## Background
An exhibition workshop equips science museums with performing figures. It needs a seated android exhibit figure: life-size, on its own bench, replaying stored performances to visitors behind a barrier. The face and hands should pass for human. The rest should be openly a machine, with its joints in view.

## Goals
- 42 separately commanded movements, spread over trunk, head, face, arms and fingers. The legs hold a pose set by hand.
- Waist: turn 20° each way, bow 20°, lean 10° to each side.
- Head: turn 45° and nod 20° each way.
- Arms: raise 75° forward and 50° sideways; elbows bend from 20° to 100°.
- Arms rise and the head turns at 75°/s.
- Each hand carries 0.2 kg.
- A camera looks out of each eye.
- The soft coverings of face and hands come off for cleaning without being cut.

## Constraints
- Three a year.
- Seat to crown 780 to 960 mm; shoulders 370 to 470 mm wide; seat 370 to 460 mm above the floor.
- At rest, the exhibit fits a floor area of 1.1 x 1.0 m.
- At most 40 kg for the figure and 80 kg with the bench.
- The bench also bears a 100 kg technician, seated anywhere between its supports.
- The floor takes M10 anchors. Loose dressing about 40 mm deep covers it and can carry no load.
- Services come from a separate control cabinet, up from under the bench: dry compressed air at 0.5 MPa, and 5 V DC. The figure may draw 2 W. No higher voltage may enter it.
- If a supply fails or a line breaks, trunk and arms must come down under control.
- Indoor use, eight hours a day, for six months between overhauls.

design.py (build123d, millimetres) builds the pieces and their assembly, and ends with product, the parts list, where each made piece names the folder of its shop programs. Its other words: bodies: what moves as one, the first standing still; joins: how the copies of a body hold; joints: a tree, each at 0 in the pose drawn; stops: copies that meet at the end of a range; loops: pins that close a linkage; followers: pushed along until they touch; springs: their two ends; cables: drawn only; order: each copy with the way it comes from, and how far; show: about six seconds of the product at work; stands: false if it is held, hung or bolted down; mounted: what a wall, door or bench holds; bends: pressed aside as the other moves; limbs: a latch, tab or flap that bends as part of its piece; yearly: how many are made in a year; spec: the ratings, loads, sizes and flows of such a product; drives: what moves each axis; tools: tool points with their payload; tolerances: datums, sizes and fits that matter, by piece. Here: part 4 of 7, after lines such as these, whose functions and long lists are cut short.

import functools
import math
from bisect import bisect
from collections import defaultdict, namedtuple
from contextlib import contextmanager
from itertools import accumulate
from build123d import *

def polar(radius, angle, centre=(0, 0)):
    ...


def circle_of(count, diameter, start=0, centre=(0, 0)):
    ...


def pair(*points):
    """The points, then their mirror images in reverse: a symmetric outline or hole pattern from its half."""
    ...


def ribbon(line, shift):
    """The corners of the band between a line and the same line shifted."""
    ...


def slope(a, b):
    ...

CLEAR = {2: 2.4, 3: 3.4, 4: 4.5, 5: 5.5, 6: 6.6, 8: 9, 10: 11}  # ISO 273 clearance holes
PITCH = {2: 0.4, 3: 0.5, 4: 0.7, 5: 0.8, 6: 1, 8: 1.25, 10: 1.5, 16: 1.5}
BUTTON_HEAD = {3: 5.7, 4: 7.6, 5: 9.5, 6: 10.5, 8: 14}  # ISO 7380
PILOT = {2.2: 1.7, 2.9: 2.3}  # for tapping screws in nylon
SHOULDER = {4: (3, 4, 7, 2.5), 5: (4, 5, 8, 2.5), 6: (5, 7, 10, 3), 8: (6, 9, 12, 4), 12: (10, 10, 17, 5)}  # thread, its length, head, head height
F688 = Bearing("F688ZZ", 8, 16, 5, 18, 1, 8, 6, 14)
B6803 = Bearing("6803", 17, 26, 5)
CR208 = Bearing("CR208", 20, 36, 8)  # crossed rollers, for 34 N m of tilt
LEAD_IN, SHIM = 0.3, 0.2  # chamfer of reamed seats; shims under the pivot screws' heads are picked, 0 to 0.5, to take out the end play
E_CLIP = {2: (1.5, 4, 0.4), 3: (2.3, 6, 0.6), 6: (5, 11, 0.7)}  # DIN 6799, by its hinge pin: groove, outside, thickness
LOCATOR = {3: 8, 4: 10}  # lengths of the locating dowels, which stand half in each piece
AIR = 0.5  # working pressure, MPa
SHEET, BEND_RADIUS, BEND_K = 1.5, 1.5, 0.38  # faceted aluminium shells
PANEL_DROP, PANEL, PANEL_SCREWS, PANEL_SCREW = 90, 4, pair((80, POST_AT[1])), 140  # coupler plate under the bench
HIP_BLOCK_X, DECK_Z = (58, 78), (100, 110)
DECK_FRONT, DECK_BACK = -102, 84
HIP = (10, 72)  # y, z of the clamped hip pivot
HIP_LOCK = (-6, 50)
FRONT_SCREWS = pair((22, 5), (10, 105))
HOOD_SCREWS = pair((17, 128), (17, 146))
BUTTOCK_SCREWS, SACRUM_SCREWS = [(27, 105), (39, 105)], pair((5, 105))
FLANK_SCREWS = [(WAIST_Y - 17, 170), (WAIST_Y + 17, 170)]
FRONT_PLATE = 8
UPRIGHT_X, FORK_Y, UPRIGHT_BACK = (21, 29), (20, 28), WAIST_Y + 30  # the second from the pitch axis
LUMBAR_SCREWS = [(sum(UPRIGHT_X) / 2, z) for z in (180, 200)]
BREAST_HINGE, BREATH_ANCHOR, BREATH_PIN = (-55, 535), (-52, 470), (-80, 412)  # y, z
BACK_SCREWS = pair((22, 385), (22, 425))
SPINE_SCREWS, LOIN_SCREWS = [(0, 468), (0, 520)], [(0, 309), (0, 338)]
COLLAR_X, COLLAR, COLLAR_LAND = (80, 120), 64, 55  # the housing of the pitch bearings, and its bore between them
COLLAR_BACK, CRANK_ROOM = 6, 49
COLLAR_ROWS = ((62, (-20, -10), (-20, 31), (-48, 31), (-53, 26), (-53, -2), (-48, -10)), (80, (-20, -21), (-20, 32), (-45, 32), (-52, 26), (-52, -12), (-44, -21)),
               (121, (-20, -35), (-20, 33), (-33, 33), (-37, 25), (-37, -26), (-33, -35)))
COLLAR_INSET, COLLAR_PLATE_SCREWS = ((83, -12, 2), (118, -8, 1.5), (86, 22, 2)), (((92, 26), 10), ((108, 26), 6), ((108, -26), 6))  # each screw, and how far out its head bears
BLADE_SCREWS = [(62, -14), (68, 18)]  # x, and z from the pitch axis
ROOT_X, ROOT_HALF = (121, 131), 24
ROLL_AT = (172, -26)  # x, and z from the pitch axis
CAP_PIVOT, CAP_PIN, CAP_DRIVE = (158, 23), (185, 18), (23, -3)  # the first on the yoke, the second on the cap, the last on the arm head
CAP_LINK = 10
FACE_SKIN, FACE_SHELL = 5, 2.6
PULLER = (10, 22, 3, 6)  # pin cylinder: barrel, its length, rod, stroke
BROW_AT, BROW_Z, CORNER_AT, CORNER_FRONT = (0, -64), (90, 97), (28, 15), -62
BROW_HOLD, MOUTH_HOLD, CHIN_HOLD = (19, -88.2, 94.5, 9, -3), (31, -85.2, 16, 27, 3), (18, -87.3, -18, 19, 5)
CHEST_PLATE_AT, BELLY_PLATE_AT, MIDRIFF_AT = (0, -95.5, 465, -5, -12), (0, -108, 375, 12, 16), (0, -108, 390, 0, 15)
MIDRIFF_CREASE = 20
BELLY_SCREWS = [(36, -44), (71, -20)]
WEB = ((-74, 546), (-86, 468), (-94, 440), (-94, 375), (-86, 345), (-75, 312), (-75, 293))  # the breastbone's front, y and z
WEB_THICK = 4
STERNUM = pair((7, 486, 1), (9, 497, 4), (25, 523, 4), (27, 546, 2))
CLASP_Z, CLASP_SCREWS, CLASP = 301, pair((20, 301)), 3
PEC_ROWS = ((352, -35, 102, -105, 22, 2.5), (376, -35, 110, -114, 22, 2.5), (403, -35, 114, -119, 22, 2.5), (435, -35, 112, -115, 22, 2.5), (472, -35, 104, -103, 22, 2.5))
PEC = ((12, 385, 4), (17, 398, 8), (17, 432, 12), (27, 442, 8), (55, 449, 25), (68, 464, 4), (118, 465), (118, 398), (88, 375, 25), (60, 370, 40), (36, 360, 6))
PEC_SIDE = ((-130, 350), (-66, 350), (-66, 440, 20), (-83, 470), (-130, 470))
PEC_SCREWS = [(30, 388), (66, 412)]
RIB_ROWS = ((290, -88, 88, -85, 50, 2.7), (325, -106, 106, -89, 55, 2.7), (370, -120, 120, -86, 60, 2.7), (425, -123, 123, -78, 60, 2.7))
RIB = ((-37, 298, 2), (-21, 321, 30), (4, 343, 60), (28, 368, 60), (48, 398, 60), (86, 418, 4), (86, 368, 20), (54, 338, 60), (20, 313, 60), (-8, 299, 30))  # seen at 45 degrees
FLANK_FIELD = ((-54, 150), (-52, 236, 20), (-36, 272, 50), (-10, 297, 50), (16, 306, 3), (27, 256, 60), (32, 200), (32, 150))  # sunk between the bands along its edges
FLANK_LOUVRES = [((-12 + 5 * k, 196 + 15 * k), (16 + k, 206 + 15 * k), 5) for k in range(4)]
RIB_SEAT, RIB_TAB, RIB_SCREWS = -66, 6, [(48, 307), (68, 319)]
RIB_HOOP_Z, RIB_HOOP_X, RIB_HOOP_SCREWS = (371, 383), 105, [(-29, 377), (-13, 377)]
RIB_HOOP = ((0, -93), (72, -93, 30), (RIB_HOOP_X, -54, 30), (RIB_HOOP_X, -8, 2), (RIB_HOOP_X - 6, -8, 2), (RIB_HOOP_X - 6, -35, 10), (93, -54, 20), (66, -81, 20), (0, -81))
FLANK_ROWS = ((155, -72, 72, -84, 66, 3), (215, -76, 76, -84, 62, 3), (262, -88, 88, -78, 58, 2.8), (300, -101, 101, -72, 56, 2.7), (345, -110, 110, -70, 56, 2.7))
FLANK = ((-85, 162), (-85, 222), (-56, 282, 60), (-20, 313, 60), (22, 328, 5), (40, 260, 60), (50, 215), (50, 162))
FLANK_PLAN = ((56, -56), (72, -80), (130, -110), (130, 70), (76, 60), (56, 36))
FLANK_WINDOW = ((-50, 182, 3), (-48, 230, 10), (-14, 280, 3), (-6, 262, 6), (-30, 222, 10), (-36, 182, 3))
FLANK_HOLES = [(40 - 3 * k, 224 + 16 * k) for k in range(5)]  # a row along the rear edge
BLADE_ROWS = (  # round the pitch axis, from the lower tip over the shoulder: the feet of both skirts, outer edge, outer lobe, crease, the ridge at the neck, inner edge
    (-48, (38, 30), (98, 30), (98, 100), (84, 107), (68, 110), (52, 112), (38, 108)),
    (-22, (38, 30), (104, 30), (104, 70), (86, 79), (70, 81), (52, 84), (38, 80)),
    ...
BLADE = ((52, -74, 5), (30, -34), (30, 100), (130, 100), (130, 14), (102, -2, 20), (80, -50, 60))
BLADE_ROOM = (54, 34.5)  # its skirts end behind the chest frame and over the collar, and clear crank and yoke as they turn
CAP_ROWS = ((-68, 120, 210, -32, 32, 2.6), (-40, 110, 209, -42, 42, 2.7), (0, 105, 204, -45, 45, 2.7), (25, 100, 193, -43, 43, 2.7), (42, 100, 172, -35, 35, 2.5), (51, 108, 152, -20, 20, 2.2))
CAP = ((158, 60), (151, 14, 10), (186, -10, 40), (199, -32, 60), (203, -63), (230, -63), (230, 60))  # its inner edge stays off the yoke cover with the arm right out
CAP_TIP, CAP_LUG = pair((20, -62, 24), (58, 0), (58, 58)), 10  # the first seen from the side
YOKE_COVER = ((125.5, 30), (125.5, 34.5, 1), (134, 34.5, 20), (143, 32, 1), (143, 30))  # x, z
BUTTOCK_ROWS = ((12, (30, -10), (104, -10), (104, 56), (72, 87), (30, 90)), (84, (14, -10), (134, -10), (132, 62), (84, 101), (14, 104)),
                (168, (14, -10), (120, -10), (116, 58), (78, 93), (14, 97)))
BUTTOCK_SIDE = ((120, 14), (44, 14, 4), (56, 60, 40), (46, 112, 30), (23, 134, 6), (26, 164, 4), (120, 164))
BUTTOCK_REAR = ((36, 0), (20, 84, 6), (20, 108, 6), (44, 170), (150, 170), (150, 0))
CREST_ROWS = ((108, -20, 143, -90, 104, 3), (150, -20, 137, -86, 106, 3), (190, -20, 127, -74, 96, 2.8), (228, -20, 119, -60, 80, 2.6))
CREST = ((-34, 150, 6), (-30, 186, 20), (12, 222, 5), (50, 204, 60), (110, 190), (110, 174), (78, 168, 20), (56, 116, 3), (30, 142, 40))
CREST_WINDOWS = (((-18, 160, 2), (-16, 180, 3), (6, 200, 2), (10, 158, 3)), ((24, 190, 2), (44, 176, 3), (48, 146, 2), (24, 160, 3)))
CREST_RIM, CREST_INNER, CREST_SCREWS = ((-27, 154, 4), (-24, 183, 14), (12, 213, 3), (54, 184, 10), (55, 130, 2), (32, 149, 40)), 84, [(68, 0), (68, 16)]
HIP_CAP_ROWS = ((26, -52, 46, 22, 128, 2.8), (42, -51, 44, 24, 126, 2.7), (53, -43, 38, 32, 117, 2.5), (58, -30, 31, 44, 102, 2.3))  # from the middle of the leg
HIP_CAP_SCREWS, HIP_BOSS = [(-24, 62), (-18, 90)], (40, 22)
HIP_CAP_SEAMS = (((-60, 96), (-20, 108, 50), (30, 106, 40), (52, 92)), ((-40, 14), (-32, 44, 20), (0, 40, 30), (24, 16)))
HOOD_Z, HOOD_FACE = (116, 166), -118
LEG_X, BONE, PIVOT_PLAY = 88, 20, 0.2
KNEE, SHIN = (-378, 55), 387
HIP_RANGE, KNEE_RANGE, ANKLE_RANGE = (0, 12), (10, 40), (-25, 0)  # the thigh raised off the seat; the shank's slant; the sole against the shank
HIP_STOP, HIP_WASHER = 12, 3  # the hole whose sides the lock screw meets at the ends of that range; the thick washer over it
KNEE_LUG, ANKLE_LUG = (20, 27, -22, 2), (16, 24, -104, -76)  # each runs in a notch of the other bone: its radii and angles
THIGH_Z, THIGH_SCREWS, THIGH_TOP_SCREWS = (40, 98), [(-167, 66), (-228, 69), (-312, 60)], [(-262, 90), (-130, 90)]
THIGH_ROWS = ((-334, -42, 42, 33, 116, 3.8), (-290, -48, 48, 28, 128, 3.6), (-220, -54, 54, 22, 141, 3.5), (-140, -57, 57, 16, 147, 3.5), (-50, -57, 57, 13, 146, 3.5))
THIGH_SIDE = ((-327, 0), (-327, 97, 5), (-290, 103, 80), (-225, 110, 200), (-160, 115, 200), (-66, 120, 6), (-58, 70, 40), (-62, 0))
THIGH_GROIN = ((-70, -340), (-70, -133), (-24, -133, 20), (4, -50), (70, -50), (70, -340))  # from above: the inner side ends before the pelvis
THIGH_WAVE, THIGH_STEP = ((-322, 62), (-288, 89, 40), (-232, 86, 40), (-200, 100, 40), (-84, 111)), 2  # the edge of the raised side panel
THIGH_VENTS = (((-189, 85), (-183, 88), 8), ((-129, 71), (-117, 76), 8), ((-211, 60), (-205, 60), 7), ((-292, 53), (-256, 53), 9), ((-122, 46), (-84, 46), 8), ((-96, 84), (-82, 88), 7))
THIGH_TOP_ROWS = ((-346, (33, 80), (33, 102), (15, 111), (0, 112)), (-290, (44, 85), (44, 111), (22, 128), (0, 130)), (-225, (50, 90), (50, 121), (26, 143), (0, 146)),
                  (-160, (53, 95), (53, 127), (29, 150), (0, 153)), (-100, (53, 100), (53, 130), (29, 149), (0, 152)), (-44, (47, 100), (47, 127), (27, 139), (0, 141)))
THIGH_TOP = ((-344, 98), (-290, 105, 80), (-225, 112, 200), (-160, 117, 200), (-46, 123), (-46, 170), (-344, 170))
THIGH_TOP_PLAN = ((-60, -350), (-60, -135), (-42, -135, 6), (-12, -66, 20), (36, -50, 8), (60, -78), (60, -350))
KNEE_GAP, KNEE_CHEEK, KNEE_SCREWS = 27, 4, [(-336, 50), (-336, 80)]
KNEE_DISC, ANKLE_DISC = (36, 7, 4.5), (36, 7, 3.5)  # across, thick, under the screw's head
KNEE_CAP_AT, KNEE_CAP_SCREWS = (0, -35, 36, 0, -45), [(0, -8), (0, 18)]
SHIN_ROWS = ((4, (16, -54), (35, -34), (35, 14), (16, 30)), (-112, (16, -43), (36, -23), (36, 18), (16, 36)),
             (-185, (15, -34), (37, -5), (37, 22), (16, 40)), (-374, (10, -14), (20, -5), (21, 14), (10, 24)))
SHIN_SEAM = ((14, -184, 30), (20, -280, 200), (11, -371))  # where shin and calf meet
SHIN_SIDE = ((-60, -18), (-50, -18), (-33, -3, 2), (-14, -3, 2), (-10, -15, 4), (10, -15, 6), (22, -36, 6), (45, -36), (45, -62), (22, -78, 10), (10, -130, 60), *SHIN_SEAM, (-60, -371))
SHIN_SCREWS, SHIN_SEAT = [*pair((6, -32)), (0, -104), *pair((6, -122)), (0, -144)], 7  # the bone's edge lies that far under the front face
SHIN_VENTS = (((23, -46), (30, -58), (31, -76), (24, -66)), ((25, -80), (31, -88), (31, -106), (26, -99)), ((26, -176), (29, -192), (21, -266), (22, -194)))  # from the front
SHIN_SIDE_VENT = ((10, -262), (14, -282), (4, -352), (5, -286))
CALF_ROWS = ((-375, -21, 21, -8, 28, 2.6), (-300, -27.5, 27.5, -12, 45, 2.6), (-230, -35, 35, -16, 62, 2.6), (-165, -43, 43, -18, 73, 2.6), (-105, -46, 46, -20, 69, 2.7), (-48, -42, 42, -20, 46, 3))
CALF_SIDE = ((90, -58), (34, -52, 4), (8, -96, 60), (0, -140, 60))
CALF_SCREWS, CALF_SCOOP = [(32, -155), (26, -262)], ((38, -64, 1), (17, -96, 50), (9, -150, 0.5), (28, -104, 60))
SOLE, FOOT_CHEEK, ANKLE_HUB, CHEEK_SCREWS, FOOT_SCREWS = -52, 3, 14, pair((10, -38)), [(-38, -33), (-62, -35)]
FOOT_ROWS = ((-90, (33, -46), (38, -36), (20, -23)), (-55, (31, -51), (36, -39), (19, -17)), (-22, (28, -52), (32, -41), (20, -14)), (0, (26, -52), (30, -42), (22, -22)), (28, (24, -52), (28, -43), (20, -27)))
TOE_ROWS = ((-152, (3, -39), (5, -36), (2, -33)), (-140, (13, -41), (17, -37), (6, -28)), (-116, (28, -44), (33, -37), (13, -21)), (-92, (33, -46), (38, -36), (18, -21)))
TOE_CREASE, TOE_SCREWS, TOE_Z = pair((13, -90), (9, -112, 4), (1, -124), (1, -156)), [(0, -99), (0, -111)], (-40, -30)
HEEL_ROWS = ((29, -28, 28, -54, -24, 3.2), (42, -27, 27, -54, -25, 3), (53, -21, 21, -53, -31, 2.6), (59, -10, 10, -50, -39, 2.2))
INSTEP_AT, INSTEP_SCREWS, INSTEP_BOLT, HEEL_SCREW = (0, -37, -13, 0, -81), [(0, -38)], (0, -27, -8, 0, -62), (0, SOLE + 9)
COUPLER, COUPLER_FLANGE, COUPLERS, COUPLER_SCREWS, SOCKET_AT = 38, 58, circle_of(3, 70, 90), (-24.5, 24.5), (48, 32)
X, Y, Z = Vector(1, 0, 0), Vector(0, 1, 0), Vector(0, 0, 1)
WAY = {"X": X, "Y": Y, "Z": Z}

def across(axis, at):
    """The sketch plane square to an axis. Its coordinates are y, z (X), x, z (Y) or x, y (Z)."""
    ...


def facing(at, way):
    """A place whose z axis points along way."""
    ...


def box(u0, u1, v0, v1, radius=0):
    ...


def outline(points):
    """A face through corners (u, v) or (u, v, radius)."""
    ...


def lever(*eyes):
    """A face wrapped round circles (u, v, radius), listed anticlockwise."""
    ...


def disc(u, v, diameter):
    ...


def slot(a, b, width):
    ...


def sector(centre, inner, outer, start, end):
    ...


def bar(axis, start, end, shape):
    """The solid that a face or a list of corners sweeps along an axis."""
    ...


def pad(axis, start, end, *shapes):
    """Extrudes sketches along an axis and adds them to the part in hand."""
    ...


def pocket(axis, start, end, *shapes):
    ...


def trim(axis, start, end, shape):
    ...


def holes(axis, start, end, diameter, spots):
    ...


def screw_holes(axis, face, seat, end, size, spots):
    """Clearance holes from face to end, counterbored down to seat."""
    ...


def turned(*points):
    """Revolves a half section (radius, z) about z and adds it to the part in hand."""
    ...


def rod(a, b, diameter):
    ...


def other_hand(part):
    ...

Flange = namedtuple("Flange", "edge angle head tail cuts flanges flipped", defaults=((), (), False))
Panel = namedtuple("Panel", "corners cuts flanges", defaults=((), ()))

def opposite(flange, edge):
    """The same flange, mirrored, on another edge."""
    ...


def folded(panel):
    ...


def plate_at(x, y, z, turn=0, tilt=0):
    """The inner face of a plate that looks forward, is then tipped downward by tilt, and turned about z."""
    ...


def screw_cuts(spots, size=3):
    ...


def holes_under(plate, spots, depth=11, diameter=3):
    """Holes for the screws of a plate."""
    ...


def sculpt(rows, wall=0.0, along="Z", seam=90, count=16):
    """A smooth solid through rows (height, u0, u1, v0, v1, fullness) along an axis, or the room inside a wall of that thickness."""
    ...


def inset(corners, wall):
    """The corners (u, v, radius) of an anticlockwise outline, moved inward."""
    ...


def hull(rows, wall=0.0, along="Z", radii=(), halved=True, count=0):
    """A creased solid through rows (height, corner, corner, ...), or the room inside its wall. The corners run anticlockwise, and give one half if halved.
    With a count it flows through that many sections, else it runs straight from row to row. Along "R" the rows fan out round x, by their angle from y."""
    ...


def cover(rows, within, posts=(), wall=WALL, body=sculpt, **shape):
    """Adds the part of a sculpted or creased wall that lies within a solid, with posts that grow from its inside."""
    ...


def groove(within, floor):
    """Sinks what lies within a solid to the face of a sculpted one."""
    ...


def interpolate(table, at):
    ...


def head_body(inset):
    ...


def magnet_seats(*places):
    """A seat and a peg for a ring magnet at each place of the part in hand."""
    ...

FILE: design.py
def make_mouth_anchor_left():
    x, z = CORNER_AT
    with BuildPart() as anchor:
        add(head_body(FACE_SKIN + 0.3) & bar("Y", -120, CORNER_FRONT - 8, lever((x, z, 4), (MOUTH_HOLD[0], MOUTH_HOLD[2], 5.8))), clean=False)
        magnet_seats(MOUTH_HOLD)
        holes("Y", CORNER_FRONT - 8, CORNER_FRONT - 14, PULLER[2], [CORNER_AT])
    return anchor.part


def make_mouth_anchor_right():
    return other_hand(make_mouth_anchor_left())


def make_pin_cylinder_barrel():
    """The rod leaves it at z = 0."""
    barrel, length, size, _ = PULLER
    with BuildPart() as part:
        turned((0, -length), (barrel / 2, -length), (barrel / 2, 0), (size / 2 + 0.05, 0), (size / 2 + 0.05, -4), (4, -4), (4, 6 - length), (0, 6 - length))
    return part.part


def make_pin_cylinder_rod():
    """Drawn right out."""
    with BuildPart() as part:
        turned((0, -9.8), (3.95, -9.8), (3.95, -4.1), (PULLER[2] / 2, -4.1), (PULLER[2] / 2, 14), (0, 14))
    return part.part

# ---- Breast ----
def make_breastbone():
    back, (pin_y, pin_z), eye = WEB[2][0] + WEB_THICK, BREATH_PIN, 11
    with BuildPart() as bone:
        pad("X", -40, 40, [*WEB, *((y + WEB_THICK, z) for y, z in reversed(WEB))])
        pad("Y", WEB[2][0], back, box(-73, 73, 380, 432, 8))
        add(bar("Y", -120, back, pair((0, 406, 6), (14, 410, 2), (14, 436, 8), (27, 448, 4), (27, 463, 2))) & bar("X", -30, 30, [(-104, 464), (-113, 430, 60), (-114, 396), (back, 396), (back, 464)]))
        for side in (1, -1):
            pad("Z", 434, 463, [(side * x, y) for x, y in ((20, -97), (62, -93), (90, -71), (88, -68), (60, -89), (20, -90))])
            pad("Z", 463, 474, [(side * x, y) for x, y in ((69, -87.5), (83, -76.5), (80, -74), (68, -83))])  # the tab over the pectoral
            pad("X", side * 8.3, side * 13.7, lever((*BREAST_HINGE, 6), (-72.5, 532, 3)))
            pad("Y", RIB_SEAT, RIB_SEAT + RIB_TAB, lever((side * 30, 316, 9), *((side * x, z, 5) for x, z in RIB_SCREWS[::side])))
            pad("Z", *RIB_HOOP_Z, [(side * x, *rest) for x, *rest in RIB_HOOP])
            pad("Y", -75, RIB_SEAT, disc(side * 30, 316, 17))
            pad("Y", WEB[-1][0], RIB_SEAT - 1, disc(side * CLASP_SCREWS[0][0], CLASP_Z, 8))
        for start, end in ((eye - 8, eye - 3), (eye + 3, eye + 8)):
            pad("X", start, end, lever((pin_y, pin_z, 6), (back - 1, pin_z - 3, 2.5)))
        pads = [plate_at(*CHEST_PLATE_AT) * bar("Z", -10, 0, slot((21, 14), (35, 68), 8)), plate_at(*BELLY_PLATE_AT) * bar("Z", -10, 0, slot(*BELLY_SCREWS, 9)),
                midriff_place() * bar("Z", -14, 0, box(4, 11, -72, -8, 3))]
        add([*pads, *(solid.mirror(Plane.YZ) for solid in pads)])
        pilots = [plate_at(*BELLY_PLATE_AT) * bar("Z", -12, 0, disc(*spot, PILOT[2.9])) for spot in BELLY_SCREWS]
        add([*pilots, *(solid.mirror(Plane.YZ) for solid in pilots)], mode=Mode.SUBTRACT)
        holes("X", -14, 14, 5.25, [BREAST_HINGE])
        holes("X", 0, 20, 5, [BREATH_PIN])
        holes("Y", WEB[2][0], back, 3.2, pair(*PEC_SCREWS))
        holes("Y", RIB_SEAT, RIB_SEAT + RIB_TAB, 3.2, pair(*RIB_SCREWS))
        holes("X", -RIB_HOOP_X, RIB_HOOP_X, 3.2, RIB_HOOP_SCREWS)
        holes("Y", WEB[-1][0], RIB_SEAT, PILOT[2.9], CLASP_SCREWS)
    return bone.part


def chest_shield():
    """It rises from the sternum to a narrow ridge, and falls back to the collar."""
    wing = Flange(1, 24, [(4, 20, 2), (21, 35, 3), (44, 32, 3)], [(14, 15, 3)])
    return Panel([(9, 0, 1.5), (11, 31, 3), (27, 58, 3), (29, 84, 1.5), (46, 86), (28, 0)], [], [Flange(4, 16, [(0, 8)], [(3, 8)], flanges=[wing])])


def make_sternum_plate():
    (top_y, top), (low_y, low) = WEB[:2]
    with BuildPart() as plate:
        pad("Y", -120, -70, STERNUM)
        trim("X", -30, 30, [(top_y - 6, top), (low_y - 10, low), (low_y, low), (top_y, top)])
    return plate.part


def make_upper_chest_plate_left():
    return folded(chest_shield())


def make_upper_chest_plate_right():
    return other_hand(make_upper_chest_plate_left())


def belly_plate():
    return Panel([(27, -68, 2), (30.5, -26, 10), (22, 2, 3), (81, 2), (81, -35), (57, -54, 40), (37, -68, 3)], screw_cuts(BELLY_SCREWS), [Flange(3, 32, [(0, 24, 3)], [(19, 24, 3)])])


def make_belly_plate_left():
    return folded(belly_plate())


def make_belly_plate_right():
    return other_hand(make_belly_plate_left())


def midriff_place():
    """Of its left half."""
    return plate_at(*MIDRIFF_AT) * Rot(0, MIDRIFF_CREASE / 2, 0) * Pos(0, 0, BEND_RADIUS)


def midriff_plate():
    return Panel([(0, -81), (0, 2), (10, 2, 2), (27, -40, 15), (21, -81, 2)], [], [Flange(0, MIDRIFF_CREASE, [(0, 21, 2), (41, 27, 15)], [(0, 10, 2)])])


def make_midriff_plate():
    return folded(midriff_plate())


def make_sternum_clasp():
    with BuildPart() as clasp:
        pad("Z", 0, CLASP, box(-31, 31, -7, 7, 2), disc(0, -3, 23))
        holes("Z", 0, CLASP, CLEAR[3], [(x, z - CLASP_Z) for x, z in CLASP_SCREWS])
    return clasp.part


def make_pectoral_left():
    seat = WEB[2][0]
    with BuildPart() as shell:
        cover(PEC_ROWS, bar("Y", -130, -60, PEC) & bar("X", 0, 130, PEC_SIDE), [rod((x, seat, z), (x, -130, z), 8) for x, z in PEC_SCREWS], count=10)
        holes("Y", seat, seat - 11, PILOT[2.9], PEC_SCREWS)
        add(Rot(0, 0, 45) * bar("Y", -180, -100, slot((-4, 386), (14, 414), 6)), mode=Mode.SUBTRACT, clean=False)
    return shell.part


def make_pectoral_right():
    return other_hand(make_pectoral_left())


def make_rib_band_left():
    with BuildPart() as band:
        posts = [rod((x, RIB_SEAT, z), (x, -100, z), 7) for x, z in RIB_SCREWS] + [bar("X", RIB_HOOP_X, 130, slot(*RIB_HOOP_SCREWS, 10))]
        cover(RIB_ROWS, Rot(0, 0, 45) * bar("Y", -160, -40, RIB), posts, 3, count=10)
        holes("Y", RIB_SEAT, RIB_SEAT - 7.5, PILOT[2.9], RIB_SCREWS)
        holes("X", RIB_HOOP_X, RIB_HOOP_X + 7.5, PILOT[2.9], RIB_HOOP_SCREWS)
    return band.part


def make_rib_band_right():
    return other_hand(make_rib_band_left())


# ---- Flanks and back ----
@functools.cache
def make_flank_plate_left():
    seat = UPRIGHT_X[1]
    with BuildPart() as shell:
        within = (bar("X", 50, 130, outline(FLANK).cut(outline(FLANK_WINDOW)).face()) & bar("Z", 150, 340, FLANK_PLAN)).fuse(*(rod((seat, *spot), (63, *spot), 10) for spot in FLANK_SCREWS))
        cover(FLANK_ROWS, within, [rod((seat, *spot), (130, *spot), 9.8) for spot in FLANK_SCREWS], 3.5, seam=180, count=10)
        groove(bar("X", 60, 130, FLANK_FIELD), sculpt(FLANK_ROWS, 1.7, seam=180, count=10))
        pocket("X", 60, 130, *(slot(*louvre) for louvre in FLANK_LOUVRES))
        screw_holes("X", 130, seat + 5, seat, 3, FLANK_SCREWS)
        holes("X", 130, seat, 3, FLANK_HOLES)
    return shell.part


def make_flank_plate_right():
    return other_hand(make_flank_plate_left())


def back_plate():
    side = Flange(2, 12, [(10, 14, 3), (0, 26)], [(8, 26, 6), (-8, 42)], flanges=[Flange(2, 28, [(8, 26, 4)], [(6, 26, 4)])])  # scalloped under the shoulder blades
    return Panel([(0, 372, 3), (-14, 348), (-44, 348), (-30, 440), (30, 440), (44, 348), (14, 348)],
                 [*screw_cuts(BACK_SCREWS), *(slot((x, 385), (x, 430), 3) for x in (-7, 7))], [side, opposite(side, 4)])


def make_back_plate():
    return folded(back_plate())


def spine_plate():
    side = Flange(0, 15, [(0, 8, 2), (40, 8, 10)], [(0, 23, 4)])
    return Panel([(-9, 458), (-9, 553), (9, 553), (9, 458)], screw_cuts(SPINE_SCREWS), [side, opposite(side, 2)])


def make_spine_plate():
    return folded(spine_plate())


def loin_plate():
    side = Flange(0, 25, [(5, 14, 3), (21, 14, 2), (23, 4), (28, 4), (30, 16, 2)], [(3, 16, 3)])
    vents = [*(slot((x, 312), (x, 335), 4) for x in (-13, 13)), slot((-17, 298), (17, 298), 5), slot((-12, 284), (12, 284), 3)]
    return Panel([(-26, 273), (-26, 344), (26, 344), (26, 273)], [*screw_cuts(LOIN_SCREWS), *vents], [side, opposite(side, 2)])


def make_loin_plate():
    return folded(loin_plate())


def lumbar_plate():
    """Two bands and a shield, which hide the looms behind the waist joint."""
    side = Flange(0, 35, [(2, 17, 3), (22, 17, 2), (24, 5), (42, 5), (44, 17, 2)], [(2, 17, 3)])
    vents = [slot((-14, 200), (14, 200), 12), outline(pair((4, 219, 1), (22, 236, 1), (18, 236, 1), (3, 223, 1)))]
    return Panel([(-31, 168), (-31, 230), (-22, 248, 4), (22, 248, 4), (31, 230), (31, 168)], [*screw_cuts(pair(*LUMBAR_SCREWS)), *vents], [side, opposite(side, 4)])


def make_lumbar_plate():
    return folded(lumbar_plate())


# ---- Shoulders ----
@functools.cache
def make_shoulder_blade_left():
    seat, (back, top) = COLLAR / 2 + COLLAR_BACK, BLADE_ROOM
    with BuildPart() as shell:
        within = bar("Y", -70, 100, BLADE).cut(bar("X", 0, 140, box(-90, back, -120, top, 14)), bar("X", 0, 140, disc(0, 0, 2 * CRANK_ROOM)))
        cover(BLADE_ROWS, within, [rod((x, seat, z), (x, 100, z), 9) for x, z in BLADE_SCREWS], body=hull, along="R", radii=(0, 0, 0, 16, 0, 0, 0), halved=False, count=13)
        pad("Y", seat, back + 1, *(disc(*spot, 9.4) for spot in BLADE_SCREWS))
        screw_holes("Y", 100, seat + 6, seat, 3, BLADE_SCREWS)
    return shell.part


def make_collar_plate_left():
    """It runs in from the yoke, over the pitch crank and behind the chest shield."""
    face, (inner, outer), shape = -COLLAR / 2, COLLAR_X, dict(along="X", radii=(0, 0, 4, 8, 8, 4), halved=False, count=5)
    with BuildPart() as plate:
        add(hull(COLLAR_ROWS, **shape) & bar("Z", -40, 40, [(outer, face), (inner, face), (inner - 2, -CRANK_ROOM, 3), (50, -CRANK_ROOM), (50, -60), (outer, -60)]), clean=False)
        groove(bar("Y", -60, face, COLLAR_INSET), Pos(0, 1.2, 0) * hull(COLLAR_ROWS, **shape))
        groove(Compound([bar("Y", -60, face, slot((x, -7 + 0.1 * (x - 88)), (x + 1, 13 - 0.75 * (x - 88)), 2.5)) for x in (88, 93, 98, 103, 108)]), Pos(0, 2.6, 0) * hull(COLLAR_ROWS, **shape))
        for spot, seat in COLLAR_PLATE_SCREWS:
            screw_holes("Y", -60, face - seat, face, 4, [spot])
    return plate.part


def make_collar_plate_right():
    return other_hand(make_collar_plate_left())


def make_shoulder_blade_right():
    return other_hand(make_shoulder_blade_left())


def make_shoulder_cap():
    """In the yoke's coordinates, with the arm hanging."""
    face = ROOT_HALF + F688.cheek
    with BuildPart() as shell:
        lugs = [bar("Y", side * (face + 0.1), side * 60, disc(*CAP_PIVOT, 11)) for side in (1, -1)]
        lugs += [bar("Y", -2, 2, lever((*CAP_PIN, 3.5), (CAP_PIN[0] + 14, CAP_PIN[1] + 18, 6)))]
        cover(CAP_ROWS, bar("Y", -60, 60, CAP) & bar("X", 140, 240, CAP_TIP), lugs, seam=180, count=14)
        holes("Y", -60, 60, 4.25, [CAP_PIVOT])
        for side in (1, -1):
            holes("Y", side * (face + CAP_LUG - 0.1), side * 60, 7.6, [CAP_PIVOT])
        holes("Y", -2, 2, 3.25, [CAP_PIN])
    return shell.part


def make_yoke_cover():
    half, low = ROOT_HALF + F688.cheek / 2, YOKE_COVER[0][1]
    with BuildPart() as lid:
        pad("Y", -half, half, YOKE_COVER)
        trim("X", ROOT_X[0], CAP_PIVOT[0], pair((half, low), (half, low + 1.2), (half - 12, low + 5, 20)))
    return lid.part


def cap_link_length():
    return math.dist(CAP_PIN, (ROLL_AT[0] + CAP_DRIVE[0], ROLL_AT[1] + CAP_DRIVE[1]))


def make_cap_link():
    length = cap_link_length()
    with BuildPart() as link:
        pad("Y", -CAP_LINK / 2, CAP_LINK / 2, disc(0, 0, 7), disc(0, length, 7), box(-1.5, 2.5, 0, length))
        pocket("Y", -2.3, 2.3, box(-5, 5, length - 7, length + 5))
        holes("Y", -CAP_LINK, CAP_LINK, 3.25, [(0, 0)])
        holes("Y", -CAP_LINK, CAP_LINK, 3, [(0, length)])
    return link.part


# ---- Pelvis ----
def make_pelvis_front():
    with BuildPart() as plate:
        pad("Y", DECK_FRONT - FRONT_PLATE, DECK_FRONT, box(-34, 34, 0, 154, 4))
        pocket("Y", DECK_FRONT - FRONT_PLATE, DECK_FRONT, box(-16, 16, 62, 92, 4), box(-20, 20, 40, 50, 4), box(-20, 20, 20, 32, 4))
        holes("Y", DECK_FRONT - FRONT_PLATE, DECK_FRONT, CLEAR[4], FRONT_SCREWS)
        holes("Y", DECK_FRONT - FRONT_PLATE, DECK_FRONT, 4, HOOD_SCREWS)
    return plate.part


def make_pelvis_hood():
    (low, high), seat = HOOD_Z, DECK_FRONT - FRONT_PLATE
    with BuildPart() as hood:
        pad("X", -36, 36, [(HOOD_FACE, low, 2), (HOOD_FACE, 156, 3), (-96, high + 4, 2), (-94, 155), (seat, 155), (seat, low)])
        trim("Y", HOOD_FACE, -90, pair((30, low, 2), (36, low + 10, 3), (36, 157, 3), (10, high + 4, 8)))
        pocket("Y", HOOD_FACE, HOOD_FACE + 1, box(-26, 26, low + 5, 153, 3))
        screw_holes("Y", HOOD_FACE, HOOD_FACE + 3, seat, 4, HOOD_SCREWS)
    return hood.part


@functools.cache
def make_hip_crest_left():
    """A bracket carries it from the deck, over the thigh bone."""
    deck, shape, (x, front), (_, rear) = DECK_Z[1], dict(seam=180, count=6), *CREST_SCREWS
    with BuildPart() as shell:
        cover(CREST_ROWS, bar("X", CREST_INNER, 160, CREST), wall=4, **shape)
        groove(bar("X", CREST_INNER, 160, CREST_RIM), sculpt(CREST_ROWS, 2, **shape))
        bracket = bar("Y", front - 6, rear + 6, [(x - 6, deck), (x + 14, deck, 4), (118, 147, 6), (150, 147), (150, 153), (115, 153, 8), (x + 12, deck + 6, 3), (x - 6, deck + 6)])
        add(bracket & sculpt(CREST_ROWS, 3, **shape), clean=False)
        pocket("X", 100, 160, *CREST_WINDOWS)
        holes("Z", deck, deck + 6, CLEAR[4], CREST_SCREWS)
    return shell.part


def make_hip_crest_right():
    return other_hand(make_hip_crest_left())


@functools.cache
def make_hip_cap_left():
    """The key reaches both clamp screws of the hip through it."""
    shape, rim, face = dict(along="X", seam=270, count=6), HIP_CAP_ROWS[0][0] + 1, HIP_CAP_ROWS[-1][0]
    with BuildPart() as cap:
        cover(HIP_CAP_ROWS, bar("X", rim, face + 1, disc(*HIP, 200)), [bar("X", face - 5, face + 1, disc(*HIP, 200))], 3.5, **shape)
        for seam in HIP_CAP_SEAMS:
            groove(bar("X", 0, face + 1, ribbon(seam, (0.5, -2.5))), sculpt(HIP_CAP_ROWS, 1.5, **shape))
        pad("X", BONE / 2, face - 4, slot(*HIP_CAP_SCREWS, 11))
        pad("X", face - 4, face + 2, disc(*HIP, HIP_BOSS[0]))
        holes("X", rim, face + 2, HIP_BOSS[1], [HIP])
        holes("X", rim, face + 2, 10, [polar(math.dist(HIP, HIP_LOCK), slope(HIP, HIP_LOCK) + 3, HIP)])
        screw_holes("X", face, BONE / 2 + 37, 0, 3, HIP_CAP_SCREWS)
    return cap.part


def make_hip_cap_right():
    return other_hand(make_hip_cap_left())


def make_buttock_shell_left():
    with BuildPart() as shell:
        within = bar("X", 0, 150, BUTTOCK_SIDE) & bar("Y", 0, 120, BUTTOCK_REAR)
        cover(BUTTOCK_ROWS, within, [bar("Y", DECK_BACK, 120, slot(*BUTTOCK_SCREWS, 11))], 3, hull, radii=(0, 0, 16, 16, 0), halved=False)
        screw_holes("Y", 120, DECK_BACK + 12, DECK_BACK, 3, BUTTOCK_SCREWS)
    return shell.part


def make_buttock_shell_right():
    return other_hand(make_buttock_shell_left())


def sacrum_plate():
    slats = [slot((-half, z), (half, z), 5) for z, half in ((124, 9), (136, 14), (148, 19))]
    return Panel(pair((9, 96, 4), (37, 162, 4)), [*screw_cuts(SACRUM_SCREWS), *slats])


def make_sacrum_plate():
    return folded(sacrum_plate())


# ---- Legs: each piece lies about the middle plane of its leg ----
def along_plate(at, v):
    """y and z of a point on a plate's inner face."""
    return tuple((plate_at(*at) * Pos(0, v, 0)).position)[1:]


def make_thigh_bone():
    half, (low, high), (root, tip, start, end), lock = BONE / 2, THIGH_Z, KNEE_LUG, slope(HIP, HIP_LOCK)
    with BuildPart() as bone:
        pad("X", -half, half, [(40, low - 4, 14), (40, high, 14), (-322, high - 2, 20), (KNEE[0] + tip + 5, high - 10, 4), (KNEE[0] + tip + 1, low, 2), (-40, low, 60)])
        pad("X", -half, half, sector(KNEE, root, tip + 6, start, end))
        pocket("X", -half, half, box(-152, -42, 54, 80, 12), box(-216, -180, 54, 80, 10), box(-298, -242, 54, 80, 10))
        holes("X", -half, half, HIP_STOP, [polar(math.dist(HIP, HIP_LOCK), lock + sum(HIP_RANGE) / 2, HIP)])
        holes("X", -half, half, 10 + PIVOT_PLAY, [HIP])
        holes("X", -half, half, 3, THIGH_SCREWS + THIGH_TOP_SCREWS + HIP_CAP_SCREWS)
        holes("X", -half, half, 5, KNEE_SCREWS)
    return bone.part


def make_thigh_top_left():
    """Two saddles stand on the bone, and are screwed to its side."""
    half = BONE / 2
    with BuildPart() as shell:
        saddles = [bar("Y", y - 5, y + 5, box(-half - 5, half + 5, 0, 170)) for y, _ in THIGH_TOP_SCREWS]
        cover(THIGH_TOP_ROWS, bar("X", -70, 70, THIGH_TOP) & bar("Z", 0, 170, THIGH_TOP_PLAN), saddles, body=hull, along="Y", radii=(0, 12, 22, 50), count=8)
        for y, z in THIGH_TOP_SCREWS:
            pad("Y", y - 5, y + 5, box(-half - 5, half + 5, z - 5, z + 32))
        pocket("Y", -300, -100, box(-half - PIVOT_PLAY, half, 0, THIGH_Z[1]))
        holes("X", 0, half + 5, CLEAR[3], THIGH_TOP_SCREWS)
    return shell.part


def make_thigh_top_right():
    return other_hand(make_thigh_top_left())


def side_posts(spots):
    """From both sides of a leg's bone outward."""
    return [bar("X", side * BONE / 2, side * 70, disc(*spot, 11)) for spot in spots for side in (1, -1)]


@functools.cache
def make_thigh_shell_left():
    """A trough that closes the thigh at both sides and below."""
    shape, (front, *_, rear) = dict(along="Y", count=6), THIGH_WAVE
    with BuildPart() as shell:
        cover(THIGH_ROWS, bar("X", -70, 70, THIGH_SIDE) & bar("Z", -10, 170, THIGH_GROIN), side_posts(THIGH_SCREWS), 2 + THIGH_STEP, **shape)
        groove(bar("X", -70, 70, [(-340, 44), (front[0], 44), *THIGH_WAVE, (-40, rear[1]), (-40, 130), (-340, 130)]), sculpt(THIGH_ROWS, THIGH_STEP, **shape))
        pocket("X", -70, 70, *(slot(*vent) for vent in THIGH_VENTS))
        reveal = bar("X", -70, 70, ribbon([(y, z - 1, *radius) for y, z, *radius in THIGH_WAVE], (-1, 5)))
        add([reveal & bar("Y", *span, box(-80, 80, 0, 150)) for span in ((-314, -236), (-222, -96))], mode=Mode.SUBTRACT, clean=False)
        for side in (1, -1):
            screw_holes("X", side * 70, side * (BONE / 2 + 28), 0, 3, THIGH_SCREWS)
    return shell.part


def make_thigh_shell_right():
    return other_hand(make_thigh_shell_left())


def make_knee_cheek():
    y, z = KNEE
    with BuildPart() as cheek:
        pad("X", 0, KNEE_CHEEK, lever((y, z, 30), (-336, 44, 7), (-336, 86, 7)))
        pocket("X", 0, KNEE_CHEEK, slot((y + 8, z + 24), (y + 29, z + 28), KNEE_CHEEK))
        holes("X", 0, KNEE_CHEEK, 8 + PIVOT_PLAY, [KNEE])
        holes("X", 0, KNEE_CHEEK, CLEAR[5], KNEE_SCREWS)
    return cheek.part


def pivot_disc(size, screw):
    outside, thick, seat = size
    bore, recess = CLEAR[screw] / 2, BUTTON_HEAD[screw] / 2 + 2
    turned((bore, 0), (outside / 2, 0), (outside / 2, thick - 2), (outside / 2 - 2, thick), (recess, thick), (recess, seat), (bore, seat))


def make_knee_disc():
    with BuildPart() as part:
        pivot_disc(KNEE_DISC, 8)
    return part.part


def make_ankle_disc():
    with BuildPart() as part:
        pivot_disc(ANKLE_DISC, 6)
        holes("Z", 0, ANKLE_DISC[1], 4, circle_of(3, 24, 90))
    return part.part


def shin_face(z, depth=0):
    """The place on the shin's front face at that height, or that far under it."""
    front = [(height, corner[1]) for height, corner, *_ in reversed(SHIN_ROWS)]
    y = interpolate(front, z)
    tilt = math.degrees(math.atan(y - interpolate(front, z + 1)))
    return (0, *polar(depth, tilt, (y, z)), 0, tilt)


def make_shin_bone():
    """The knee lies on the origin, the ankle toward -z."""
    half, ankle, (root, tip, start, end) = BONE / 2, (0, -SHIN), KNEE_LUG
    edge = inset([(corner[1], height, 0) for height, corner, *_ in SHIN_ROWS] + [(60, -200, 0)], SHIN_SEAT)
    with BuildPart() as bone:
        pad("X", -half, half, [along_plate(KNEE_CAP_AT, 26), (16, 14), (18, -50, 30), (41, -120, 30), (41, -165, 20), (33, -268, 30), (10, -345, 60), (10, -SHIN), (-8, -SHIN), (-7, 20 - SHIN),
                               edge[2], edge[1], shin_face(-4, SHIN_SEAT)[1:3], along_plate(KNEE_CAP_AT, -22)])
        pad("X", -half, half, disc(0, 0, 2 * tip), disc(*ankle, 22), sector(ankle, 8, *ANKLE_LUG[1:]))
        pocket("X", -half, half, sector((0, 0), root - 1, tip + 1, start + KNEE_RANGE[0], end + KNEE_RANGE[1]))
        pocket("X", -half, half, outline([(-27, -36, 8), (4, -36, 8), (20, -105, 8), (-21, -105, 8)]), outline([(-19, -122, 8), (22, -122, 8), (16, -250, 6), (-6, -250, 6)]))
        holes("X", -half, half, 8, [(0, 0)])
        holes("X", -half, half, 6, [ankle])
        holes("X", -half, half, 3, CALF_SCREWS)
        holes_under(KNEE_CAP_AT, KNEE_CAP_SCREWS)
        for x, z in SHIN_SCREWS:
            holes_under(shin_face(z), [(x, 0)], SHIN_SEAT + 11)
    return bone.part


def knee_guard():
    side = Flange(0, 38, [(4, 29, 3)], [(16, 27, 3)])
    return Panel([(-14, -26), (-14, 28), (14, 28), (14, -26)], screw_cuts(KNEE_CAP_SCREWS), [side, opposite(side, 2)])


def make_knee_guard():
    return folded(knee_guard())


def make_kneecap():
    with BuildPart() as cap:
        pad("Z", SHEET, SHEET + 8, lever((0, 14, 19), (0, -32, 8)))
        trim("X", -20, 20, [(-41, SHEET), (-41, SHEET + 1.5), (-12, SHEET + 8, 60), (16, SHEET + 8, 40), (34, SHEET + 2), (34, SHEET)])
        trim("Y", -41, 34, pair((20, SHEET), (20, SHEET + 1.5), (7, SHEET + 8, 15)))
        screw_holes("Z", SHEET + 8, SHEET + 3, SHEET, 3, KNEE_CAP_SCREWS)
    return cap.part


def make_shin_shell():
    """In one piece from knee to ankle; it slides onto the bone from the front."""
    half, low, high = BONE / 2, SHIN_SCREWS[-1][1] - 10, SHIN_SCREWS[0][1] + 8
    with BuildPart() as shell:
        keel = bar("Z", low, high, box(-half, half, -70, -20)).cut(hull(SHIN_ROWS, SHIN_SEAT))
        cover(SHIN_ROWS, bar("X", -50, 50, SHIN_SIDE), [keel], body=hull)
        pocket("Y", 0, 60, box(-half - 1, half + 1, -120, 0))
        pocket("Y", -60, -2, *([(side * x, z, 0.6) for x, z in vent] for vent in SHIN_VENTS for side in (1, -1)))
        pocket("X", -50, 50, [(*corner, 0.6) for corner in SHIN_SIDE_VENT])
        for x, z in SHIN_SCREWS:
            holes_under(shin_face(z, -1), [(x, 0)], SHIN_SEAT + 2, CLEAR[3])
    return shell.part


def make_calf_shell():
    with BuildPart() as shell:
        seam = [(y + 0.6, *rest) for y, *rest in SHIN_SEAM]
        cover(CALF_ROWS, bar("X", -60, 60, [*CALF_SIDE, *seam, (90, seam[-1][1])]), side_posts(CALF_SCREWS), seam=270, count=9)
        pocket("X", -60, 60, CALF_SCOOP)
        for side in (1, -1):
            screw_holes("X", side * 70, side * (BONE / 2 + 18), 0, 3, CALF_SCREWS)
    return shell.part


# ---- Feet: from the ankle ----
def make_foot_core():
    half, (root, tip, start, end), (low, high) = BONE / 2, ANKLE_LUG, TOE_Z
    with BuildPart() as core:
        pad("X", -half, half, [(44, SOLE + 3), (44, -34, 3), (28, -32), (20, -root, 3), (-14, -root, 3), along_plate(INSTEP_BOLT, 10), along_plate(INSTEP_BOLT, -8), along_plate(INSTEP_AT, 1),
                               along_plate(INSTEP_AT, -52), (-90, high), (-118, high, 2), (-118, low, 2), (-90, low), (-55, SOLE + 1, 60), (26, SOLE), (28, SOLE + 3)])
        pocket("X", -half, half, sector((0, 0), 8, tip + 1, start + ANKLE_RANGE[0], end + ANKLE_RANGE[1]))
        holes("X", -half, half, 3, FOOT_SCREWS)
        holes("X", -half, half, 4, CHEEK_SCREWS)
        holes_under(INSTEP_AT, INSTEP_SCREWS)
        holes_under(INSTEP_BOLT, [(0, 0)], 12, 6)
        holes("Z", low, high, 3, TOE_SCREWS)
        holes("Y", 44, 33, 3, [HEEL_SCREW])
    return core.part


def make_foot_cheek():
    with BuildPart() as cheek:
        pad("X", 0, FOOT_CHEEK, lever((0, 0, 13), *((*spot, 6) for spot in CHEEK_SCREWS[::-1])))
        holes("X", 0, FOOT_CHEEK, 6 + PIVOT_PLAY, [(0, 0)])
        holes("X", 0, FOOT_CHEEK, CLEAR[4], CHEEK_SCREWS)
    return cheek.part


def make_foot_side_left():
    half = BONE / 2
    with BuildPart() as shell:
        (front, *_), (rear, *_) = FOOT_ROWS[0], FOOT_ROWS[-1]
        ends = [bar("Y", y - 3.5, y + 3.5, box(0, 50, -60, 0)) for y in (front, rear)]
        cover(FOOT_ROWS, bar("X", half, 50, box(front + 1, rear - 1, -60, 0)), side_posts(FOOT_SCREWS)[::2] + ends, body=hull, along="Y", radii=(4, 5, 4), count=7)
        pocket("X", half, half + FOOT_CHEEK + 3, box(-19, 19, SOLE + 5, 0))
        pocket("X", half, half + 4, [(-19, 0), (front, 0), (front, -28), (-19, -24)])
        screw_holes("X", 50, half + 13, half, 3, FOOT_SCREWS)
    return shell.part


def make_foot_side_right():
    return other_hand(make_foot_side_left())


def instep_plate():
    """A tongue, and a strap that is bent down over the ball of the foot."""
    strap = Flange(0, 33, [(0, 19, 2)], [(2, 19, 2)])
    corners = [(-21, -52), (-21, -41), (-12, -38, 2), (-11, 0, 5), (11, 0, 5), (12, -38, 2), (21, -41), (21, -52)]
    return Panel(corners, [*screw_cuts(INSTEP_SCREWS), outline(pair((6, -24, 1), (5, -8, 4)))], [strap, opposite(strap, 6)])


def make_instep_plate():
    return folded(instep_plate())


def make_toe_cap():
    (low, high), half, shape = TOE_Z, BONE / 2 + 0.3, dict(along="Y", count=6)
    with BuildPart() as cap:
        add(hull(TOE_ROWS, **shape), clean=False)
        groove(bar("Z", -35, 0, TOE_CREASE), Pos(0, 0, -1.5) * hull(TOE_ROWS, **shape))
        pocket("Z", low, high + 0.3, box(-half, half, -118.5, -80))
        screw_holes("Z", SOLE, low - 2, low, 3, TOE_SCREWS)
    return cap.part

def make_heel():
    with BuildPart() as heel:
        add(sculpt(HEEL_ROWS, along="Y", seam=270, count=7), clean=False)
        pocket("X", -BONE / 2 - 0.3, BONE / 2 + 0.3, box(20, 44, SOLE + 2.7, -31.5))
        screw_holes("Y", 60, 48, 44, 3, [HEEL_SCREW])
    return heel.part


# ---- Services ----
def make_coupler_plate():
    half = PANEL_SCREWS[0][0] + 12
    with BuildPart() as plate:
        pad("Z", 0, PANEL, pair((45, -52, 10), (half, -15, 10), (half, 15, 10), (45, 68, 10)))
        holes("Z", 0, PANEL, COUPLER + 0.5, COUPLERS)
        holes("Z", 0, PANEL, 4, [(x, y + reach) for x, y in COUPLERS for reach in COUPLER_SCREWS])
        holes("Z", 0, PANEL, 16, [SOCKET_AT])
        holes("Z", 0, PANEL, CLEAR[8], [(x, 0) for x, _ in PANEL_SCREWS])
    return plate.part


def make_air_coupler():
    with BuildPart() as coupler:
        turned((0, -28), (20, -28), (20, -4), (COUPLER_FLANGE / 2, -4), (COUPLER_FLANGE / 2, 0), (COUPLER / 2, 0), (COUPLER / 2, 8), (0, 8))
        holes("Z", -4, 0, CLEAR[4], [(0, y) for y in COUPLER_SCREWS])
        pocket("Z", -28, -18, disc(0, 0, 35))
        pocket("Z", -28, -4, box(18.5, 21, -3, 3))  # key
    return coupler.part


def make_signal_socket():
    with BuildPart() as socket:
        turned((0, -3), (5, -3), (5, -14), (6, -14), (6, -4), (9.5, -4), (9.5, 0), (8, 0), (8, 8), (0, 8))
    return socket.part


# ---- Putting it together ----
PIECES, PLACES, BODIES = {}, defaultdict(list), defaultdict(list, frame=[])
JOINTS, LOOPS, JOINS, DRIVES, BENDS, SPRINGS, LIMBS, FOLLOWERS, TOOLS, STOPS = ([] for _ in range(10))
STEPS, RAMS = [[]], {}


def made(name, material, finish, handed=False, **more):
    for full in (f"{name} left", f"{name} right") if handed else (name,):
        PIECES[full] = {"folder": full.lower().replace(" ", "_"), "material": material, "finish": finish, **more}


def bought(name, sold_as, **more):
    PIECES[name] = {"bought": sold_as, **more}
    return name


def thread(male, size, start, end, pitch=None):
    return {"male": male, "d": size, "pitch": pitch or PITCH[size], "from": list(start), "to": list(end)}


def mirrored(place):
    plane = Plane(place)
    flip = lambda v: Vector(-v.X, v.Y, v.Z)
    return Plane(flip(plane.origin), x_dir=-flip(plane.x_dir), z_dir=flip(plane.z_dir)).location


class Link:
    """A rigid body and its coordinates. A right-hand link is laid out like the left one and mirrored in the x = 0 of its root."""

    def __init__(self, body, root, frame=Location(), side=1):
        self.body, self.root, self.frame, self.side = body, root, frame, side
        self.hand = "left" if side > 0 else "right"

    def sides(self):
        return [Link(self.body, self.root * self.frame, side=side) for side in (1, -1)]

    def child(self, body, place=Location()):
        return Link(body, self.root, self.frame * place, self.side)

    def place(self, place=Location()):
        return self.root * (self.frame * place if self.side > 0 else mirrored(self.frame * place))

    def point(self, *at):
        return self.place(Location(Vector(*at))).position

    def way(self, way):
        return self.point(way) - self.point(0, 0, 0)

    def seen_from(self, other, at):
        """A point of this link in the other's coordinates."""
        at = (other.place().inverse() * Location(self.point(at))).position
        return Vector(at.X * other.side, at.Y, at.Z)

    def copy(self, piece, place=Location(), even=("X", 0)):
        """even: the plane in which a piece that serves both sides is symmetric."""
        if f"{piece} {self.hand}" in PIECES:
            piece, even = f"{piece} {self.hand}", ("X", 0)
        axis, at = even
        twin = {"X": Pos(-2 * at, 0, 0), "Y": Pos(0, 2 * at, 0) * Rot(0, 0, 180), "Z": Pos(0, 0, 2 * at) * Rot(0, 180, 0)}[axis]
        PLACES[piece].append(self.place(place) * (twin if self.side < 0 else Location()))
        BODIES[self.body].append(name := f"{piece}-{len(PLACES[piece])}")
        return name

    def step(self, names, way, travel):
        moves = way if isinstance(way, list) else None
        how = {"path": [list(self.way(move)) for move in moves]} if moves else {"from": list(self.way(Vector(way).normalized())), "travel": travel}
        STEPS[-1].append({"put": names, **(how if STEPS[-1] else {})})

    def put(self, piece, way=Z, place=Location(), even=("X", 0), travel=120):
        """Places one copy, which comes in from way, or by a list of moves."""
        self.step([name := self.copy(piece, place, even)], way, travel)
        return name

    @contextmanager
    def aside(self, title, way, travel=150):
        """What is put meanwhile is built up on the workbench and fitted as one."""
        STEPS.append([])
        yield
        steps = STEPS.pop()
        STEPS[-1].append({"group": title, "steps": steps})
        self.step(["@" + title], way, travel)

    def fit(self, piece, axis, at, spots, sign, travel):
        """Copies of a round piece whose z points along the axis (sign 1) or against it."""
        names = [self.copy(piece, facing(across(axis, at).from_local_coords(tuple(spot[:2])), WAY[axis] * sign)) for spot in spots]
        self.step(names, WAY[axis] * sign, travel)
        return names

    def screws(self, kind, size, length, axis, seat, spots, travel=None):
        """axis: "+X", "-Z" and so on, the side of the heads, which bear at seat. In metal they are set with medium thread lock, put on the thread's tip."""
        sold = {"Cap": "ISO4762 M", "Button": "ISO7380 M", "Tapping": "TAPPING "}[kind] + f"{size}x{length}"
        piece = bought(f"{kind} screw {sold.split()[1]}", sold, **({"finish": "stainless steel"} if kind == "Button" else {}))
        return self.fit(piece, axis[1], seat, spots, int(axis[0] + "1"), travel or length + (25 if length > 45 else 10))

    def plate(self, piece, at, spots, gap=0, length=6, kind="Button", size=3, travel=60):
        """A sheet on its screws, and on standoffs or spacers if it stands off."""
        link = self.child(self.body, plate_at(*at))
        if gap >= 10:
            link.fit(bought(f"Standoff M3x{gap}", f"hexagon standoff M3 x {gap}, male-female", material="brass", finish="nickel",
                            threads=[thread(True, 3, (0, 0, 0), (0, 0, -6)), thread(False, 3, (0, 0, gap), (0, 0, gap - 7))]), "Z", -gap, spots, 1, 12)
        elif gap:
            link.spacers(3.2, 7, gap, "+Z", -gap, spots)
        name = link.put(piece, travel=travel)
        if spots:
            link.screws(kind, size, length, "+Z", SHEET, spots)
        return name

    def shoulder_screw(self, size, length, axis, face, spot):
        inner, deep = SHOULDER[size][:2]
        piece = bought(f"Shoulder screw {size}x{length}", f"low-head shoulder screw {size} x {length}, M{inner}, 12.9, thread lock", material="alloy steel",
                       finish="stainless steel", threads=[thread(True, inner, (0, 0, 0), (0, 0, -deep))])
        return self.fit(piece, axis[1], face, [spot], int(axis[0] + "1"), length + deep + 4)[0]

    def spacers(self, bore, outside, length, axis, face, spots, travel=10):
        piece = bought(f"Spacer {bore}x{outside}x{length}", f"aluminium spacer {bore} x {outside} x {length}", material="aluminium", finish="aluminium")
        return self.fit(piece, axis[1], face, spots, int(axis[0] + "1"), travel)

    def dowel(self, size, length, axis, end, spot, held_in, travel=None):
        """end: where its leading end comes to lie. Metal takes a plain dowel, a printed piece a grooved pin; a punch drives either out again."""
        sold = f"hardened dowel pin {size} m6 x {length}, steel, ISO 8734" if length <= 10 * size else f"hardened and ground pin wire {size} h6, cut to {length}"
        if PIECES[held_in.rpartition("-")[0]]["material"] in (NYLON, "resin"):
            piece = bought(f"Grooved pin {size}x{length}", f"hardened grooved pin {size} x {length}, knurled on its last quarter", material="hardened steel, 55 HRC", finish="ground steel")
        else:
            piece = bought(f"Dowel {size}x{length}", sold, material="hardened steel, 60 HRC", finish="ground steel")
        name = self.fit(piece, axis[1], end, [spot], int(axis[0] + "1"), travel or length + 4)[0]
        JOINS.append([name, held_in, "press"])
        return name

    def locate(self, size, axis, face, spots, held_in, travel=None):
        """Locating dowels, pressed halfway into a face that looks along the axis."""
        for spot in spots:
            self.dowel(size, LOCATOR[size], axis, face - int(axis[0] + "1") * LOCATOR[size] / 2, spot, held_in, travel)

    def pin(self, size, grip, axis, face, spot, clip_from, travel=None):
        """A hinge pin whose head bears at face, and its clip."""
        sign, (groove, _, thick) = int(axis[0] + "1"), E_CLIP[size]
        piece = bought(f"Hinge pin {size}x{grip:g}", f"hardened and ground hinge pin {size} g6 with head and clip groove, grip {grip:g}", material="hardened steel, 55 HRC", finish="ground steel")
        name = self.fit(piece, axis[1], face, [spot], sign, travel or grip + 6)[0]
        seat = Plane(across(axis[1], face - sign * (grip + thick)).from_local_coords(spot), x_dir=clip_from, z_dir=WAY[axis[1]] * sign)
        JOINS.append([self.put(bought(f"E-clip {groove}", f"DIN6799 {groove}", flexible=True), clip_from, seat.location, ("Y", 0), 2 * size), name, "snap"])
        return name

    def buffer(self, sizes, axis, face, spot, way=None):
        """A soft sleeve on a stop's pin."""
        piece = bought("Buffer {}x{}x{}".format(*sizes), "urethane buffer sleeve {} x {} x {}, 90 Shore A".format(*sizes), material="polyurethane rubber", finish="black rubber")
        along = WAY[axis[1]] * int(axis[0] + "1")
        return self.put(piece, way or along, facing(across(axis[1], face).from_local_coords(spot), along), travel=35 if way else 12)


def hinge(name, on, moves, at, axis, limits=None, **more):
    """at and axis are in the coordinates of the link that moves."""
    JOINTS.append({"name": name, "type": "hinge", "on": on.body, "moves": moves.body, "at": list(moves.point(at)),
                   "axis": list(moves.way(axis) * moves.side), **({"range": list(limits)} if limits else {}), **more})


def stop(joint, at, *between):
    STOPS.append({"joint": joint, "at": at, "between": list(between)})


def drive(joint, by, rated, speed, **more):
    """rated: at mid-range; air gives the same force standing and running, and the supply's full 0.6 MPa is the peak."""
    DRIVES.append({"joint": joint, "by": list(by), "rated": round(rated, 2), "peak": round(1.2 * rated, 2), "speed": speed, **more})


def bearing_rings(size, housing, shaft, place):
    sold = f"{'flanged ' * bool(size.flange)}ball bearing {size.code} {size.bore} x {size.outside} x {size.width}"
    more = {"material": "bearing steel", "finish": "ground steel"}
    if size is B6803:
        sold, more = f"BEARING {size.code}", {}
    if size is CR208:
        sold = "crossed roller bearing 20 x 36 x 8, one-piece rings, preloaded, sealed, static 2.43 kN"
    return [link.copy(bought(f"Bearing {size.code} {name} ring", sold, **more), place) for link, name in ((housing, "outer"), (housing.child(shaft.body), "inner"))]


def ball_bearing(size, housing, shaft, place, seat):
    """The outer ring is bonded into the copy seat of the link housing; the inner ring turns with the link shaft."""
    outer, inner = bearing_rings(size, housing, shaft, place)
    housing.step([outer, inner], Plane(place).z_dir, size.width + 6)
    JOINS.append([outer, seat, "glue"])
    return inner


def pivot(size, cheek_link, inner_link, axis, face, spot, cheek):
    """A flanged bearing in a cheek, on a shoulder screw that stands on the inner link's face; all in the coordinates of the cheek's link."""
    sign, inner = int(axis[0] + "1"), cheek_link.child(inner_link.body)
    top = face + sign * (size.shoulder - SHIM * bool(size.shim))
    ball_bearing(size, cheek_link, inner_link, facing(across(axis[1], top - sign * size.width).from_local_coords(spot), WAY[axis[1]] * sign), cheek)
    if size.shim:
        inner.fit(bought(f"Shim {size.bore}x{size.shim}", f"shim ring {size.bore} x {size.shim} x {SHIM}, steel", material="steel strip", finish="steel"), axis[1], top, [spot], sign, 5)
    inner.shoulder_screw(size.bore, size.shoulder, axis, face, spot)


def push(ram):
    return AIR * math.pi / 4 * ram.bore**2


def pull(ram):
    return push(ram) * (1 - (ram.rod / ram.bore) ** 2)
